Sliding-gate motors keep getting stolen off their base plates, and our installers are asking for something to stop it. I'd like a lockable anti-theft cage that goes over a motor that's already installed. Reckon on 3,000 a year for this one model. No drilling and no changes to the motor.

The gearbox is 260 mm wide and 170 deep. Two plain 14 mm holes run through it, level, from front to back, 228 apart and 38 above the base plate. The plastic cover is 260 wide at the bottom, 240 wide at 265 above the holes, and 180 across its flat top, 305 above the holes. Four hold-down nuts sit in open pockets 25 wide at the corners, below the holes. The manual release is a lever in the middle of the front, 50 wide, reaching from 10 below the holes to 50 above; it has to swing out 60 to free the gate. The gate runs 40 behind the gearbox. The pinion sits in that gap, so keep the middle 180 clear.

With the cage locked, nobody should be able to work the release, get a spanner on the nuts, lift any edge of the cover 20 mm, or get bolt cutters on the lock. It must take a two-handed pull of 1,000 N on the front and a 500 N lift at the top without bending for good. No more than 3 mm of play anywhere along the front, and nothing more than 80 mm in front of the gearbox. One person should fit or remove it in under a minute with one key and no tools. Three keys, please, and a lock we can replace without cutting. I'd like it under 4 kg. It lives outdoors, so it must drain, and go 72 hours in salt spray without white rust.

## Design

**What the cage has to resist**

The cage may not be fixed to the motor, so the gearbox's outside and its two holes are its only anchorage. There are two load cases:
- 1,000 N forward on the front, at worst as 500 N from one hand at each end.
- 500 N upward at the top.

Heights below are from the cage's lower edge. The holes' centres are at 34 mm, which leaves 4 mm above the base plate.

**1. A strap over the motor, not a hood**

A 2 mm hood of 280 x 190 x 300 mm holds about 670 cm³ of steel, or 5.3 kg, before it has any lock. One hoop over the cover weighs 1.3 kg. I therefore use a low collar round the gearbox, with a hoop welded to it. The collar hides the nuts and the hoop holds the cover down.

**2. Two rods on one bar**

Bolts through the holes would need tools, and two loose rods would need two locks. Instead, both rods are welded to one front bar. They pass through the collar's front, the gearbox and two rear tabs. The bar pulls straight out, and one lock holds it.

**3. A collar that leaves room for the pinion**

A closed ring would hit the pinion. The collar stays open for 194 mm at the back and ends in two tabs, which the rods pass through.
- It is 6 mm S355MC, 300 mm wide, 197 deep and 50 high.
- The front is flat for 84 mm, then runs back at 7° each side.
- A forward pull presses the tabs against the gearbox. Taken as a beam on its front corners, 288 mm apart, the front sees 500 N x 109 mm / 300 mm³ = 182 MPa beside its raised middle. Yield is 355 MPa.
- The raised middle, 70 wide and 104 high, covers the release lever and the back of the lock housing.
- A hard rubber pad sits inside each front corner, above the rod. Without the pads the whole cage would slide about 4 mm along the gearbox. Each is a wedge, 4.4 to 7.3 mm thick, so that it lies flat on the gearbox's front.

**4. A hoop that follows the cover**

The hoop is 40 x 5 mm S235 flat bar and clears the cover's top edges by 3 mm. If the feet gave no restraint, the lift would bend the peak with 250 N x 147.5 mm / 167 mm³ = 221 MPa, against a yield of 235 MPa. That margin is thin, and bar rolled 0.5 mm under size would use it up. The welded feet do help, but by how much must be worked out before release.

**5. A lock with no exposed shackle**

An ordinary padlock offers its shackle to cutters. A lock of our own would mean designing a case and cylinder for 3,000 a year. A bought 60 mm disc padlock has an 8 mm ring shackle inside its case.

Standing on edge, it would reach about 21 + 5 + 60 + 4 = 90 mm in front of the gearbox, which is over the limit. Lying flat it is only 24 mm thick, and the housing is 45 mm deep.

**6. A lug that reaches the shackle**

A 5 mm lug on the collar passes through a closed window in the bar and into the padlock's throat. Its eye is 10 mm along the pull, which leaves 1 mm of play for welding errors. It is 13 mm high, because the bar can hang low on its rods. Its weakest place is the 6 mm nose in front of the eye. Taken as a beam between the webs beside the eye, it sees 1,000 N x 19 mm / 4 / 30 mm³ = 158 MPa, against a yield of 355.

**7. A padlock clamped from behind**

A seat welded into the housing rings the padlock's rim. A 5 mm keeper presses the padlock against the housing's front with four M6 screws. A pull on the bar runs through seat, screws, keeper, padlock case, shackle and lug into the collar. The lower two screws take 89% of it, about 450 N each.

The lower screws can be reached only with the bar off, so the owner can change the lock and a thief can't. The wing plate has two 12 mm holes for the hex key, and the collar covers them.

**8. Wings that stay against the collar**

The wing plate is 5 mm thick and 260 long. It runs 91 mm past the housing on each side. Bare, each end would spring about 1.1 mm under 500 N (FL³/3EI), which doubles the slit behind it. A low gusset on each side stiffens it.

**9. Rods that find their way**

The rods are 12 mm, which leaves 1 mm all round in the gearbox holes. Their 4 mm points enter 14 mm high slots even when the hoop rests on the cover, 3 mm low. Locked, they pass the tabs by 16.8 mm, 8.8 of it at full diameter.

**Making**

- **Collar, wing plate, shroud:** laser cut and bent on a press brake, since 3,000 a year would not pay for dies in plate this thick. Each has one inside radius of one thickness. The collar's tabs are bent first and its middle last.
- **Lug, seat, keeper, gussets:** laser cut and tumbled. The seat is then drilled and tapped in a jig.
- **Hoop:** cropped from round-edged flat bar, with seven bends.
- **Rods:** sawn from S235 bright bar, then pointed and chamfered on a lathe.
- **Pads:** water-jet cut from 8 mm hard neoprene sheet.
- **Weldments:** MIG welded in jigs that locate on the rod axes. No bead may stand where the bar meets the collar.
- **Finish:** 12 µm zinc with yellow passivation, after welding. The keeper is plated loose.
- **Bought:** padlock with three keys and a ring; four ISO 4762 M6x25 screws.

**Assembly**

1. Set the lug in the collar, plug weld it from behind and dress it flush.
2. Weld on the hoop.
3. Weld the seat into the shroud, then the shroud to the wing plate.
4. Add the gussets and rods. Plate both weldments, then glue the pads into the collar.
5. Tilt the shut padlock into the shroud from behind, then the keeper. Tighten the screws to 0.5 N m with thread locker.
6. Insert the key, open the padlock, push the bar home and lock it.

**Check against the brief**

- **Motor unchanged; one key, no tools:** met. Under a minute: to be tested.
- **Three keys, replaceable lock:** met, as long as one key is left to take the bar off.
- **Release:** met. The lever meets the collar after about 15 mm of the 60 it needs.
- **Nuts:** the collar covers the pockets. Whether a thin tool can work down the 14 mm side gaps is to be tested.
- **Cover lift:** met. An edge rises about 9 mm, or about 14 with the hoop sprung by 500 N; the limit is 20.
- **Bolt cutters:** met, but thin tools have two ways in besides the drains. The 1 mm of play admits a fine saw blade towards the lug. A 5 mm slit above the wing plate leads behind the keeper. Both are still open: the shroud's sides and roof must reach back over the slit, and a saw must be tried on the lug.
- **1,000 N and 500 N:** the sums stay below yield; to be tested, the keeper and padlock included.
- **Play of 3 mm:** missed up and down, where the rods have 2 mm in the gearbox and the collar 2 mm on the rods, 4 in all. Sideways the collar's front has about 5. Its slots must fit the rods more closely. Forward play is to be tested. Behind the collar's front, the tabs start at 191 mm and the pads end at 21, which leaves the 170 mm gearbox 191 - 21 - 170 = 0 mm to slide. That leaves the bar's own play: 1 mm at the lock and about 2 mm at a rocked wing end, or about 3 if the lug is welded 0.5 mm out. A collar bent too deep adds its error, and one bent too shallow may not drop on by hand. The pads' thickness therefore has to be tried out on the first collars, and the play then measured at the wing ends.
- **80 mm in front:** met, 72 mm with the bar pulled forward.
- **Gate and pinion:** met. The rods end at most 23 mm behind the gearbox, where the gate leaves 40, and the gap is 194 mm wide for the 180 asked.
- **4 kg:** missed. It weighs 5.4 kg: about 3.1 for the strap and 2.3 for the bar. I kept the thick plate and the covers round the lock. Shedding the other 1.4 kg would take high-strength steel for most of the cage, with thinner plates but a narrower hoop, since a thinner hoop would let the cover rise past 20 mm. That is dearer and springier: do you want it, or may it weigh 5.4 kg?
- **Drainage:** met, through the shroud's lower corners. **Salt spray:** to be tested.

Three points to watch in production: the rear slots lie 6.5 mm from a bend and may distort, the hoop's welds can bow the collar, and the keyway's position must be checked on the padlock we buy.

I won't release the design until the slots, the slit and the hoop's sum are settled, the lug has been tried with a saw, the pads' thickness has been tried out and you have answered on the weight.

design.py (build123d, millimetres) builds the pieces and their assembly, and ends with product, the parts list, where each made piece names the folder of its shop programs. Its other words: bodies: what moves as one, the first standing still; joins: how the copies of a body hold; joints: a tree, each at 0 in the pose drawn; after: joints that move first; holds_by: the pair that keeps a setting, or hand, or load; stops: copies that meet at the end of a range; order: each copy with the way it comes from, and how far; show: about six seconds of the product at work; comes_out: pulls right out; slack: loose by nature, but captive; in_place: wound, tied or threaded where it sits; yearly: how many are made in a year; spec: the ratings, loads, sizes and flows of such a product.

FILE: design.py
"""Anti-theft cage for a sliding-gate motor: an overstrap, and a front bar that a disc padlock locks to it."""
from math import cos, radians, sin, tan

from build123d import *


# Plate; every bend's inside radius is one thickness
PLATE, COLLAR_T, SHEET = 5, 6, 4
CORNER_R = 2
SEAM_GAP = 0.5  # between plates that are welded

# Collar: its front lies on y = 0
BAND_H = 50
COLLAR_W, COLLAR_D = 300, 197
FLAT_W = 84  # the flat middle of the front
SWEEP = 7  # each half of the front runs back by this angle
FRONT_W = 288
SIDE_FROM, SIDE_TO = 44, 172
REAR_W, REAR_GAP = 272, 194
BACK_W, BACK_H, BACK_R = 70, 104, 6  # the front's middle rises to shut the shroud's back

# Rubber pads inside the collar's front corners, above the rods; they keep the cage from sliding along the gearbox
GEARBOX_D = 170
PAD_FROM, PAD_TO, PAD_H = 104, 128, 8

# Hoop, of round-edged flat bar
HOOP_W, HOOP_EDGE, HOOP_Y = 40, 1, 108
FOOT_Z = 80
SHOULDER_W, SHOULDER_Z = 254, 319
ROOF_W, ROOF_Z = 196, 346
PEAK_Z = 361

# Rods
ROD_D, ROD_PITCH, ROD_Z = 12, 228, 34  # they run through the gearbox's two passages
ROD_PROUD, ROD_CHAMFER = 4, 1  # the end stands out of the wing plate for its ring of weld
ROD_L, TIP_D, TIP_L = 214, 4, 8  # the point finds the rear slot when the bar sags
SLOT_H, REAR_SLOT = 14, 17
FRONT_SLOT, WING_HOLE = 16, 13

# Wing plate and gussets
WING_W, WING_CLIP = 260, 4
BRIDGE_H = 54  # its middle rises to close over the lug
GUSSET_Z, GUSSET_L, GUSSET_D, GUSSET_TIP = 4, 76, 35, 3
GUSSET_CLIP = 6  # clears the shroud's weld

# Shroud
SHROUD_W, SHROUD_D, SHROUD_H = 78, 45, 110
FLAP_W = 74  # roof and floor lap half of each side's edge
KEY_HOLE, KEY_Z = 27, 61
KEY_X = 3

# 60 mm disc padlock with an 8 mm shackle, throat downward; it is held by its rim and faces, so any throat from 12 x 12 will do
LOCK_D, LOCK_T, LOCK_EDGE = 60, 24, 6
LOCK_Z = 59
BOSS_D, BOSS_H = 18, 1
MARK_W, MARK_L, MARK_DEPTH = 1, 3, 0.3  # the key points at it when locked
PLUG_D, PLUG_L = 12.5, 21
SHACKLE_D, SHACKLE_R, SHACKLE_GAP = 8, 25, 70
THROAT_W, THROAT_AT = 22, 20
ARM_W, ARM_T = 4, 3
LOCK_FIT, KEY_TURN = 0.1, 90

# Keys and ring
KEY_T, BOW_D, BOW_HOLE, BOW_HOLE_AT = 2, 22, 4, 22
BLADE_W, BLADE_L, NECK_W, NECK_L = 6, 17, 9, 4
CUTS, CUT_PITCH = (1, 2, 1.5, 2, 1), 3
RING_R, RING_WIRE, SPARE_PITCH = 8.75, 1.4, 3

# Lock lug
LUG_H, LUG_NOSE = 25, 11
EYE_W, EYE_H = 10, 13  # close along the pull, and tall for a bar that hangs low on its rods
TENON_W, TENON_L = 18, 4
WINDOW_W, WINDOW_H = 12, 29  # its way through wing plate, keeper and seat

# Padlock seat and keeper
NEST_D, NEST_MOUTH, SEAT_CLIP = 62, 32, 5
LOCK_TILT, KEEPER_TILT = 35, 15  # on their way in
KEEPER_W, KEEPER_H, KEEPER_R = 56, 90, 9
SCREW_D, SCREW_L, HEAD_D, HEAD_H, SOCKET = 6, 25, 10, 6, 5  # ISO 4762 M6x25
SCREW_X, SCREW_Z, SCREW_HOLE, ACCESS_HOLE = 38, 66, 6.6, 12

# Places that follow
SHROUD_Y = -PLATE - SHROUD_D
LOCK_Y = SHROUD_Y + SHEET + LOCK_T / 2  # the padlock's face lies on the shroud's front, with its boss in the opening
PLUG_Y = LOCK_Y - LOCK_T / 2 - BOSS_H
KEEPER_Y = LOCK_Y + LOCK_T / 2 + PLATE  # its rear face
LUG_Z = LOCK_Z - SHACKLE_R
NEST_Z = LOCK_Z + (NEST_D - LOCK_D) / 2  # the padlock's rim lies on the bottom of the nest
SCREWS = [(KEY_X + side * SCREW_X / 2, NEST_Z + row * SCREW_Z / 2) for row in (-1, 1) for side in (-1, 1)]  # the lower pair first
HANG = (BOW_HOLE - RING_WIRE) / 2 - 2 * LOCK_FIT
RING_AT = (KEY_X, PLUG_Y - BOW_HOLE_AT, LOCK_Z - HANG - RING_R)


def front_y(x, out=0):
    """The swept front at x, or a face that lies `out` in front of it."""
    return (abs(x) - FLAT_W / 2) * tan(radians(SWEEP)) - out / cos(radians(SWEEP))


def mirrored(half):
    return [(-x, y) for x, y in reversed(half) if x] + half


def swept_face(side, out):
    """The plane `out` in front of the left (-1) or right (1) half of the front, with its origin on the rod's axis."""
    x = side * ROD_PITCH / 2
    return Plane(Location((x, front_y(x, out), ROD_Z), (90, side * SWEEP, 0)))


# Corners of each bent strip's outer face, from left to right
COLLAR_LINE = mirrored([(FLAT_W / 2, 0), (FRONT_W / 2, front_y(FRONT_W / 2)), (COLLAR_W / 2, SIDE_FROM),
                        (COLLAR_W / 2, SIDE_TO), (REAR_W / 2, COLLAR_D), (REAR_GAP / 2, COLLAR_D)])
HOOP_LINE = mirrored([(0, PEAK_Z), (ROOF_W / 2, ROOF_Z), (SHOULDER_W / 2, SHOULDER_Z), (COLLAR_W / 2, FOOT_Z), (COLLAR_W / 2, BAND_H)])
WING_LINE = mirrored([(FLAT_W / 2 + PLATE * tan(radians(SWEEP / 2)), -PLATE), (WING_W / 2, front_y(WING_W / 2, PLATE))])
ROD_Y = front_y(ROD_PITCH / 2, PLATE) - ROD_PROUD


def strip(line, side, thickness):
    """The section of a bent strip, whose thickness lies on that side of the line."""
    with BuildSketch() as section:
        with BuildLine():
            FilletPolyline(*line, radius=2 * thickness)
            offset(amount=thickness, side=side)
        make_face()
    return section.sketch


def make_collar():
    with BuildPart() as collar:
        extrude(strip(COLLAR_LINE, Side.LEFT, COLLAR_T), BAND_H, dir=(0, 0, 1))
        tab_corners = collar.edges().filter_by(Axis.Y).filter_by(lambda e: abs(e.center().X) < ROD_PITCH / 2)
        fillet(tab_corners.group_by(Axis.Y)[-1], CORNER_R)
        with BuildSketch(Plane.XZ):  # shuts the shroud's back
            RectangleRounded(BACK_W, BACK_H, BACK_R, align=(Align.CENTER, Align.MIN))
        extrude(amount=-COLLAR_T)
        with Locations((KEY_X, COLLAR_T / 2, LUG_Z)):  # the lug's mortise
            Box(PLATE + SEAM_GAP, COLLAR_T, TENON_W + SEAM_GAP, mode=Mode.SUBTRACT)
        with BuildSketch(swept_face(-1, -COLLAR_T / 2), swept_face(1, -COLLAR_T / 2)):  # front rod slots
            SlotOverall(FRONT_SLOT, SLOT_H)
        extrude(amount=COLLAR_T, both=True, mode=Mode.SUBTRACT)
        with BuildSketch(Plane.XZ.offset(-COLLAR_D)):  # rear rod slots
            with Locations((-ROD_PITCH / 2, ROD_Z), (ROD_PITCH / 2, ROD_Z)):
                SlotOverall(REAR_SLOT, SLOT_H)
        extrude(amount=COLLAR_T, mode=Mode.SUBTRACT)
    return collar.part


def make_hoop():
    with BuildPart() as hoop:
        with BuildSketch(Plane.XZ):
            add(strip(HOOP_LINE, Side.RIGHT, PLATE))
        extrude(amount=HOOP_W / 2, both=True)
        fillet([e for face in hoop.faces().filter_by(Axis.Y) for e in face.edges() if e.center().Z > BAND_H + HOOP_EDGE], HOOP_EDGE)
    return hoop.part


def make_pad():
    """The right one, in plan; the left one is the same pad turned over. Its back lies flat on the gearbox."""
    back = COLLAR_D - COLLAR_T - GEARBOX_D
    with BuildPart() as pad:
        with BuildSketch():
            Polygon((PAD_FROM, front_y(PAD_FROM, -COLLAR_T)), (PAD_TO, front_y(PAD_TO, -COLLAR_T)),
                    (PAD_TO, back), (PAD_FROM, back), align=None)
        extrude(amount=PAD_H / 2, both=True)
    return pad.part


def make_lock_lug():
    """Origin in the eye; x runs back to the collar. The tenon is plug welded from behind, so no bead stands in the wing plate's way."""
    with BuildPart() as lug:
        with BuildSketch():
            with Locations((LUG_H / 2 - LUG_NOSE, 0)):
                Circle(LUG_H / 2)
            with Locations((-LOCK_Y, 0)):
                Rectangle(LUG_NOSE - LUG_H / 2 - LOCK_Y, LUG_H, align=(Align.MAX, Align.CENTER))
                Rectangle(TENON_L, TENON_W, align=(Align.MIN, Align.CENTER))
            SlotOverall(EYE_H, EYE_W, rotation=90, mode=Mode.SUBTRACT)
        extrude(amount=PLATE / 2, both=True)
    return lug.part


def make_wing_plate():
    with BuildPart() as wing:
        extrude(strip(WING_LINE, Side.LEFT, PLATE), BAND_H, dir=(0, 0, 1))
        ends = wing.edges().filter_by(lambda e: abs(e.center().X) > WING_W / 2 - PLATE and e.length < 2 * PLATE)
        chamfer(ends, WING_CLIP)
        with BuildSketch(Plane.XZ):  # bridge over the lug
            RectangleRounded(BACK_W, BRIDGE_H, CORNER_R, align=(Align.CENTER, Align.MIN))
        extrude(amount=PLATE)
        with BuildSketch(swept_face(-1, PLATE / 2), swept_face(1, PLATE / 2)):
            Circle(WING_HOLE / 2)
        extrude(amount=PLATE, both=True, mode=Mode.SUBTRACT)
        with BuildSketch(Plane.XZ):  # the lug's window, and the way to the keeper's lower screws, which the collar covers
            with Locations((KEY_X, LUG_Z)):
                RectangleRounded(WINDOW_W, WINDOW_H, CORNER_R)
            with Locations(SCREWS[:2]):
                Circle(ACCESS_HOLE / 2)
        extrude(amount=PLATE, mode=Mode.SUBTRACT)
    return wing.part


def make_padlock_seat():
    """Stands on the shroud's floor and rings the padlock's rim; x is the cage's x, y its z."""
    width, height = SHROUD_W - 2 * (SHEET + SEAM_GAP), SHROUD_H - 2 * SHEET - SEAM_GAP
    with BuildPart() as seat:
        with BuildSketch() as outline:
            with Locations((0, SHEET)):
                Rectangle(width, height, align=(Align.CENTER, Align.MIN))
            chamfer(outline.vertices(), SEAT_CLIP)  # water runs past the corners
            with Locations((KEY_X, NEST_Z)):  # the nest opens toward the near wall
                Circle(NEST_D / 2, mode=Mode.SUBTRACT)
                Rectangle(width, NEST_MOUTH, align=(Align.MIN, Align.CENTER), mode=Mode.SUBTRACT)
            with Locations((KEY_X, LUG_Z)):
                RectangleRounded(WINDOW_W, WINDOW_H, CORNER_R, mode=Mode.SUBTRACT)
        extrude(amount=COLLAR_T / 2, both=True)
        with Locations(SCREWS):
            Hole(SCREW_D / 2)  # tapped
    return seat.part


def make_keeper():
    """Lies on the padlock's whole back and clamps it to the shroud's front; x is the cage's x, y its z."""
    with BuildPart() as keeper:
        with BuildSketch():
            with Locations((KEY_X, NEST_Z)):
                RectangleRounded(KEEPER_W, KEEPER_H, KEEPER_R)
            with Locations((KEY_X, LUG_Z)):
                RectangleRounded(WINDOW_W, WINDOW_H, CORNER_R, mode=Mode.SUBTRACT)
            with Locations(SCREWS):
                Circle(SCREW_HOLE / 2, mode=Mode.SUBTRACT)
        extrude(amount=PLATE)
    return keeper.part


def make_keeper_screw():
    """Origin under the head."""
    with BuildPart() as screw:
        Cylinder(SCREW_D / 2, SCREW_L, align=(Align.CENTER, Align.CENTER, Align.MAX))
        Cylinder(HEAD_D / 2, HEAD_H, align=(Align.CENTER, Align.CENTER, Align.MIN))
        with BuildSketch(Plane.XY.offset(HEAD_H)):
            RegularPolygon(SOCKET / 2, 6, major_radius=False)
        extrude(amount=-HEAD_H / 2, mode=Mode.SUBTRACT)
    return screw.part


def make_shroud():
    """Origin under the middle of the front. Its four seams are welded; the lower corner reliefs stay open to drain."""
    bend = 2 * SHEET
    with BuildPart() as shroud:
        with BuildSketch(Plane.XY.offset(SHEET + SEAM_GAP)) as plan:  # front and sides
            Rectangle(SHROUD_W, SHROUD_D, align=(Align.CENTER, Align.MIN))
            fillet(plan.vertices().group_by(Axis.Y)[0], bend)
            with Locations((0, SHEET + SHROUD_D)):
                RectangleRounded(SHROUD_W - 2 * SHEET, 2 * SHROUD_D, SHEET, mode=Mode.SUBTRACT)
        extrude(amount=SHROUD_H / 2 - SHEET - SEAM_GAP)
        Box(SHROUD_W, bend, bend, align=(Align.CENTER, Align.MIN, Align.MIN), mode=Mode.SUBTRACT)  # corner reliefs
        with BuildSketch(Plane.YZ):  # the floor's bend
            with Locations((bend, bend)):
                Circle(bend)
                Circle(SHEET, mode=Mode.SUBTRACT)
                Rectangle(bend, bend, align=Align.MAX, mode=Mode.INTERSECT)
        extrude(amount=SHROUD_W / 2 - bend, both=True)
        with Locations((0, bend, 0)):  # floor
            Box(FLAP_W, SHROUD_D - bend, SHEET, align=(Align.CENTER, Align.MIN, Align.MIN))
        mirror(about=Plane.XY.offset(SHROUD_H / 2))  # the upper half, with the roof
        with BuildSketch(Plane.XZ):
            with Locations((KEY_X, KEY_Z)):
                Circle(KEY_HOLE / 2)
        extrude(amount=-SHEET, mode=Mode.SUBTRACT)
    return shroud.part


def make_gusset():
    """The right one, in plan; the left one is the same plate turned over."""
    root, tip = SHROUD_W / 2, SHROUD_W / 2 + GUSSET_L
    with BuildPart() as gusset:
        with BuildSketch():
            Polygon((root, -PLATE - GUSSET_D), (tip, front_y(tip, PLATE) - GUSSET_TIP), (tip, front_y(tip, PLATE)),
                    (root + GUSSET_CLIP, front_y(root + GUSSET_CLIP, PLATE)), (root, -PLATE - GUSSET_CLIP), align=None)
        extrude(amount=PLATE / 2, both=True)
    return gusset.part


def make_rod():
    """Sawn bar with a turned point. Origin at the welded end."""
    with BuildPart() as rod:
        with BuildSketch(Plane.XZ):
            Polygon((0, 0), (ROD_D / 2, 0), (ROD_D / 2, ROD_L - TIP_L), (TIP_D / 2, ROD_L), (0, ROD_L), align=None)
        revolve(axis=Axis.Z)
        chamfer(rod.edges().sort_by(Axis.Z)[0], ROD_CHAMFER)
    return rod.part


# The padlock's pieces lie about the plug's axis, face toward +z.
def make_padlock_case():
    with BuildPart() as case:
        Cylinder(LOCK_D / 2, LOCK_T)
        fillet(case.edges().filter_by(GeomType.CIRCLE), LOCK_EDGE)
        with Locations((0, 0, LOCK_T / 2)):
            Cylinder(BOSS_D / 2, 2 * BOSS_H)
        with Locations((0, (BOSS_D + MARK_L) / 2, LOCK_T / 2)):  # index mark
            Box(MARK_W, MARK_L, 2 * MARK_DEPTH, mode=Mode.SUBTRACT)
        with Locations((0, 0, LOCK_T / 2 + BOSS_H)):
            Hole(PLUG_D / 2 + LOCK_FIT, PLUG_L)
        Torus(SHACKLE_R, SHACKLE_D / 2 + LOCK_FIT, mode=Mode.SUBTRACT)
        with BuildSketch():  # throat
            with Locations((0, -THROAT_AT - LOCK_D / 2)):
                SlotCenterToCenter(LOCK_D, THROAT_W, rotation=90)
        extrude(amount=LOCK_T, both=True, mode=Mode.SUBTRACT)
        with BuildSketch():  # room for the drive arm, whose walls end the key's turn
            Circle(SHACKLE_R)
            with Locations((ARM_W / 2, -ARM_W / 2)):
                Rectangle(LOCK_D, LOCK_D, align=(Align.MAX, Align.MIN), mode=Mode.INTERSECT)
        extrude(amount=ARM_T / 2 + LOCK_FIT, both=True, mode=Mode.SUBTRACT)
    return case.part


def make_padlock_shackle():
    with BuildPart() as shackle:
        with BuildSketch(Plane.XZ.rotated((0, 0, SHACKLE_GAP / 2))):
            with Locations((SHACKLE_R, 0)):
                Circle(SHACKLE_D / 2)
        revolve(axis=Axis.Z, revolution_arc=360 - SHACKLE_GAP)
        Box(SHACKLE_R, ARM_W, ARM_T, align=(Align.MAX, Align.CENTER, Align.CENTER), mode=Mode.SUBTRACT)  # drive slot
    return shackle.part


def make_padlock_plug():
    with BuildPart() as plug:
        Box(SHACKLE_R, ARM_W, ARM_T, align=(Align.MAX, Align.CENTER, Align.CENTER))  # drive arm
        with Locations((0, 0, LOCK_T / 2 + BOSS_H)):
            Cylinder(PLUG_D / 2, PLUG_L, align=(Align.CENTER, Align.CENTER, Align.MAX))
            Box(KEY_T + LOCK_FIT, BLADE_W + LOCK_FIT, 2 * BLADE_L + 1, mode=Mode.SUBTRACT)  # keyway
    return plug.part


def make_key():
    """Origin at the shoulder, blade toward +x."""
    with BuildPart() as key:
        with BuildSketch() as blank:
            Rectangle(BLADE_L, BLADE_W, align=(Align.MIN, Align.CENTER))
            chamfer(blank.vertices().group_by(Axis.X)[-1], KEY_T)
            Rectangle(2 * NECK_L, NECK_W, align=(Align.MAX, Align.CENTER))
            with Locations((-NECK_L - BOW_D / 2, 0)):
                Circle(BOW_D / 2)
            with Locations((-BOW_HOLE_AT, 0)):
                Circle(BOW_HOLE / 2, mode=Mode.SUBTRACT)
            for n, depth in enumerate(CUTS, 1):
                with Locations((n * CUT_PITCH - 1, BLADE_W / 2 - depth)):
                    Polygon((0, 0), (depth, depth), (-depth, depth), align=None, mode=Mode.SUBTRACT)
        extrude(amount=KEY_T / 2, both=True)
    return key.part


def make_key_ring():
    with BuildPart() as ring:
        Torus(RING_R, RING_WIRE / 2)
    return ring.part


if __name__ == "__main__":
    pad, gusset, rod, screw, key = make_pad(), make_gusset(), make_rod(), make_keeper_screw(), make_key()
    lock_place = Location((KEY_X, LOCK_Y, LOCK_Z), (90, 0, 0))
    spare_z = RING_AT[2] - RING_R - HANG - BOW_HOLE_AT
    assembly = Compound(children=[
        Location((0, 0, 0)) * make_collar(),  # Collar-1
        Location((0, HOOP_Y, 0)) * make_hoop(),  # Hoop-1
        *[Location((0, 0, BAND_H - PAD_H / 2), (0, flip, 0)) * pad for flip in (180, 0)],  # Pad
        Location((KEY_X, LOCK_Y, LUG_Z), (90, 90, 0)) * make_lock_lug(),  # Lock lug-1
        Location((0, 0, 0)) * make_wing_plate(),  # Wing plate-1
        Location((0, LOCK_Y, 0), (90, 0, 0)) * make_padlock_seat(),  # Padlock seat-1
        Location((0, SHROUD_Y, 0)) * make_shroud(),  # Shroud-1
        *[Location((0, 0, GUSSET_Z + PLATE / 2), (0, flip, 0)) * gusset for flip in (180, 0)],  # Gusset
        *[Location((side * ROD_PITCH / 2, ROD_Y, ROD_Z), (-90, 0, 0)) * rod for side in (-1, 1)],  # Rod
        lock_place * make_padlock_case(),  # Padlock case-1
        lock_place * make_padlock_shackle(),  # Padlock shackle-1
        lock_place * make_padlock_plug(),  # Padlock plug-1
        Location((0, KEEPER_Y, 0), (90, 0, 0)) * make_keeper(),  # Keeper-1
        *[Location((x, KEEPER_Y, z), (-90, 0, 0)) * screw for x, z in SCREWS],  # Keeper screw
        Location((KEY_X, PLUG_Y, LOCK_Z), (90, 90, 0)) * key,  # Key-1
        *[Location((KEY_X + side * SPARE_PITCH / 2, RING_AT[1], spare_z), (0, 90, 0)) * key for side in (-1, 1)],  # Key
        Location(RING_AT, (90, 0, 0)) * make_key_ring(),  # Key ring-1
    ])

# The plate is S355MC, the cold-forming grade that takes these bends
PLATED = {"material": "structural steel S355", "finish": "#c6c29a zinc steel"}  # yellow passivated
MILD = {**PLATED, "material": "mild steel S235"}
PADLOCK = f"disc padlock {LOCK_D} mm, stainless, {LOCK_T} mm thick, {SHACKLE_D} mm shackle"
ON_WING = ["Shroud-1", "Gusset-1", "Gusset-2", "Rod-1", "Rod-2"]
KEEPER_SCREWS = [f"Keeper screw-{n}" for n in (1, 2, 3, 4)]  # 0.5 N m, with thread locker
DRAW = ROD_L + 10  # until the rods are clear of the collar


def tilted(y, z, angle):
    """The way into the shroud's back: down a slope over the wing plate, and then upright about the foot at y, z."""
    return {"turn": {"at": [0, y, z], "axis": [-1, 0, 0], "angle": angle}, "from": [0, sin(radians(angle)), cos(radians(angle))], "travel": SHROUD_H}


product = {
    "name": "Anti-theft cage for a sliding-gate motor",
    "yearly": 3000,
    "pieces": {
        "Collar": {"folder": "collar", **PLATED},
        "Hoop": {"folder": "hoop", **MILD},
        "Pad": {"folder": "pad", "material": "neoprene rubber", "finish": "#262626 rubber"},
        "Lock lug": {"folder": "lock_lug", **PLATED},
        "Wing plate": {"folder": "wing_plate", **PLATED},
        "Padlock seat": {"folder": "padlock_seat", **PLATED},
        "Keeper": {"folder": "keeper", **PLATED},
        "Shroud": {"folder": "shroud", **PLATED},
        "Gusset": {"folder": "gusset", **PLATED},
        "Rod": {"folder": "rod", **MILD},
        "Keeper screw": {"bought": f"ISO4762 M{SCREW_D}x{SCREW_L}", "finish": "zinc steel"},
        "Padlock case": {"bought": PADLOCK, "material": "stainless steel 304", "finish": "stainless steel", "grams": 130},
        "Padlock shackle": {"bought": PADLOCK, "material": "stainless steel 420", "finish": "chrome", "grams": 50},
        "Padlock plug": {"bought": PADLOCK, "material": "brass C360", "finish": "brass", "grams": 20},
        "Key": {"bought": "padlock key", "material": "nickel silver", "finish": "nickel", "grams": 8},
        "Key ring": {"bought": "split key ring 19 mm", "material": "spring steel", "finish": "nickel"},
    },
    "bodies": {
        "overstrap": ["Collar-1", "Hoop-1", "Lock lug-1", "Pad-1", "Pad-2"],
        "front bar": ["Wing plate-1", *ON_WING, "Padlock seat-1", "Padlock case-1", "Keeper-1", *KEEPER_SCREWS],
        "plug": ["Padlock plug-1", "Padlock shackle-1"],
        "key": ["Key-1", "Key ring-1"],
        "spare key 1": ["Key-2"],
        "spare key 2": ["Key-3"],
    },
    "joins": [  # MIG welds; their beads are not drawn
        ["Lock lug-1", "Collar-1", "weld"],
        ["Hoop-1", "Collar-1", "weld"],
        *[[copy, "Collar-1", "glue"] for copy in ("Pad-1", "Pad-2")],
        *[[copy, "Wing plate-1", "weld"] for copy in ON_WING],
        *[[copy, "Shroud-1", "weld"] for copy in ("Padlock seat-1", "Gusset-1", "Gusset-2")],
        ["Key ring-1", "Key-1", "linked"],
    ],

    "joints": [
        {"name": "draw", "type": "slide", "on": "overstrap", "moves": "front bar", "at": [0, 0, ROD_Z], "axis": [0, -1, 0],
         "range": [0, DRAW], "comes_out": True, "after": {"unlock": KEY_TURN}, "holds_by": ["Padlock shackle-1", "Lock lug-1"]},
        {"name": "unlock", "type": "hinge", "on": "front bar", "moves": "plug", "at": [KEY_X, LOCK_Y, LOCK_Z], "axis": [0, 1, 0],
         "range": [0, KEY_TURN], "holds_by": ["Padlock plug-1", "Padlock case-1"]},  # by the pins and catch in the case
        {"name": "key out", "type": "slide", "on": "plug", "moves": "key", "at": [KEY_X, PLUG_Y, LOCK_Z], "axis": [0, -1, 0],
         "range": [0, BLADE_L + 10], "comes_out": True},  # only when locked; the pins trap it otherwise
        *[{"name": f"dangle {n}", "type": "hinge", "on": "key", "moves": f"spare key {n}", "at": RING_AT, "axis": [0, 1, 0], "slack": True}
          for n in (1, 2)],
    ],
    "stops": [
        {"joint": "draw", "at": 0, "between": ["Wing plate-1", "Collar-1"]},
        *[{"joint": "unlock", "at": at, "between": ["Padlock plug-1", "Padlock case-1"]} for at in (0, KEY_TURN)],  # its stop pins
        {"joint": "key out", "at": 0, "between": ["Key-1", "Padlock plug-1"]},
    ],

    "order": [
        {"put": ["Collar-1"]},
        {"put": ["Lock lug-1"], "from": [0, -1, 0], "travel": 20},
        {"put": ["Hoop-1"], "from": [0, 0, 1], "travel": 20},
        {"put": ["Pad-1", "Pad-2"], "from": [0, 1, 0], "travel": 20},  # glued in after plating
        {"group": "keys", "steps": [
            {"put": ["Key-1", "Key-2", "Key-3"]},
            {"put": ["Key ring-1"], "in_place": "threaded"},
        ]},
        {"group": "front bar", "steps": [
            {"put": ["Shroud-1"]},
            {"put": ["Padlock seat-1"], "from": [0, 1, 0], "travel": 50},
            {"put": ["Wing plate-1"], "from": [0, 1, 0], "travel": 20},
            {"put": ["Gusset-1", "Gusset-2"], "from": [0, -1, 0], "travel": 60},
            {"put": ["Rod-1", "Rod-2"], "from": [0, -1, 0], "travel": DRAW},  # both weldments are then plated
            {"put": ["Padlock case-1", "Padlock shackle-1", "Padlock plug-1"],
             **tilted(LOCK_Y + LOCK_T / 2 - LOCK_EDGE, LOCK_Z - LOCK_D / 2 + LOCK_EDGE, LOCK_TILT)},
            {"put": ["Keeper-1"], **tilted(KEEPER_Y, NEST_Z - KEEPER_H / 2, KEEPER_TILT)},
            {"put": KEEPER_SCREWS, "from": [0, 1, 0], "travel": 50},
            {"put": ["@keys"], "from": [0, -1, 0], "travel": 30},
        ]},
        {"put": ["@front bar"], "from": [0, -1, 0], "travel": DRAW},  # the key opens the padlock first, and shuts it after
    ],
    "show": [
        {"move": {"unlock": KEY_TURN, "dangle 1": -KEY_TURN, "dangle 2": -KEY_TURN}, "seconds": 1},
        {"move": {"draw": DRAW}, "seconds": 2},
        {"move": {"draw": 0}, "seconds": 2},
        {"move": {"unlock": 0, "dangle 1": 0, "dangle 2": 0}, "seconds": 1},
    ],
    "spec": {
        "size": [COLLAR_W, None, PEAK_Z],
        "loads": [{"on": "Shroud-1", "newtons": 1000, "way": [0, -1, 0]},  # a pull on the locked bar
                  {"on": "Hoop-1", "newtons": 500, "way": [0, 0, 1], "at": [0, HOOP_Y, PEAK_Z - PLATE]}],
    },
}
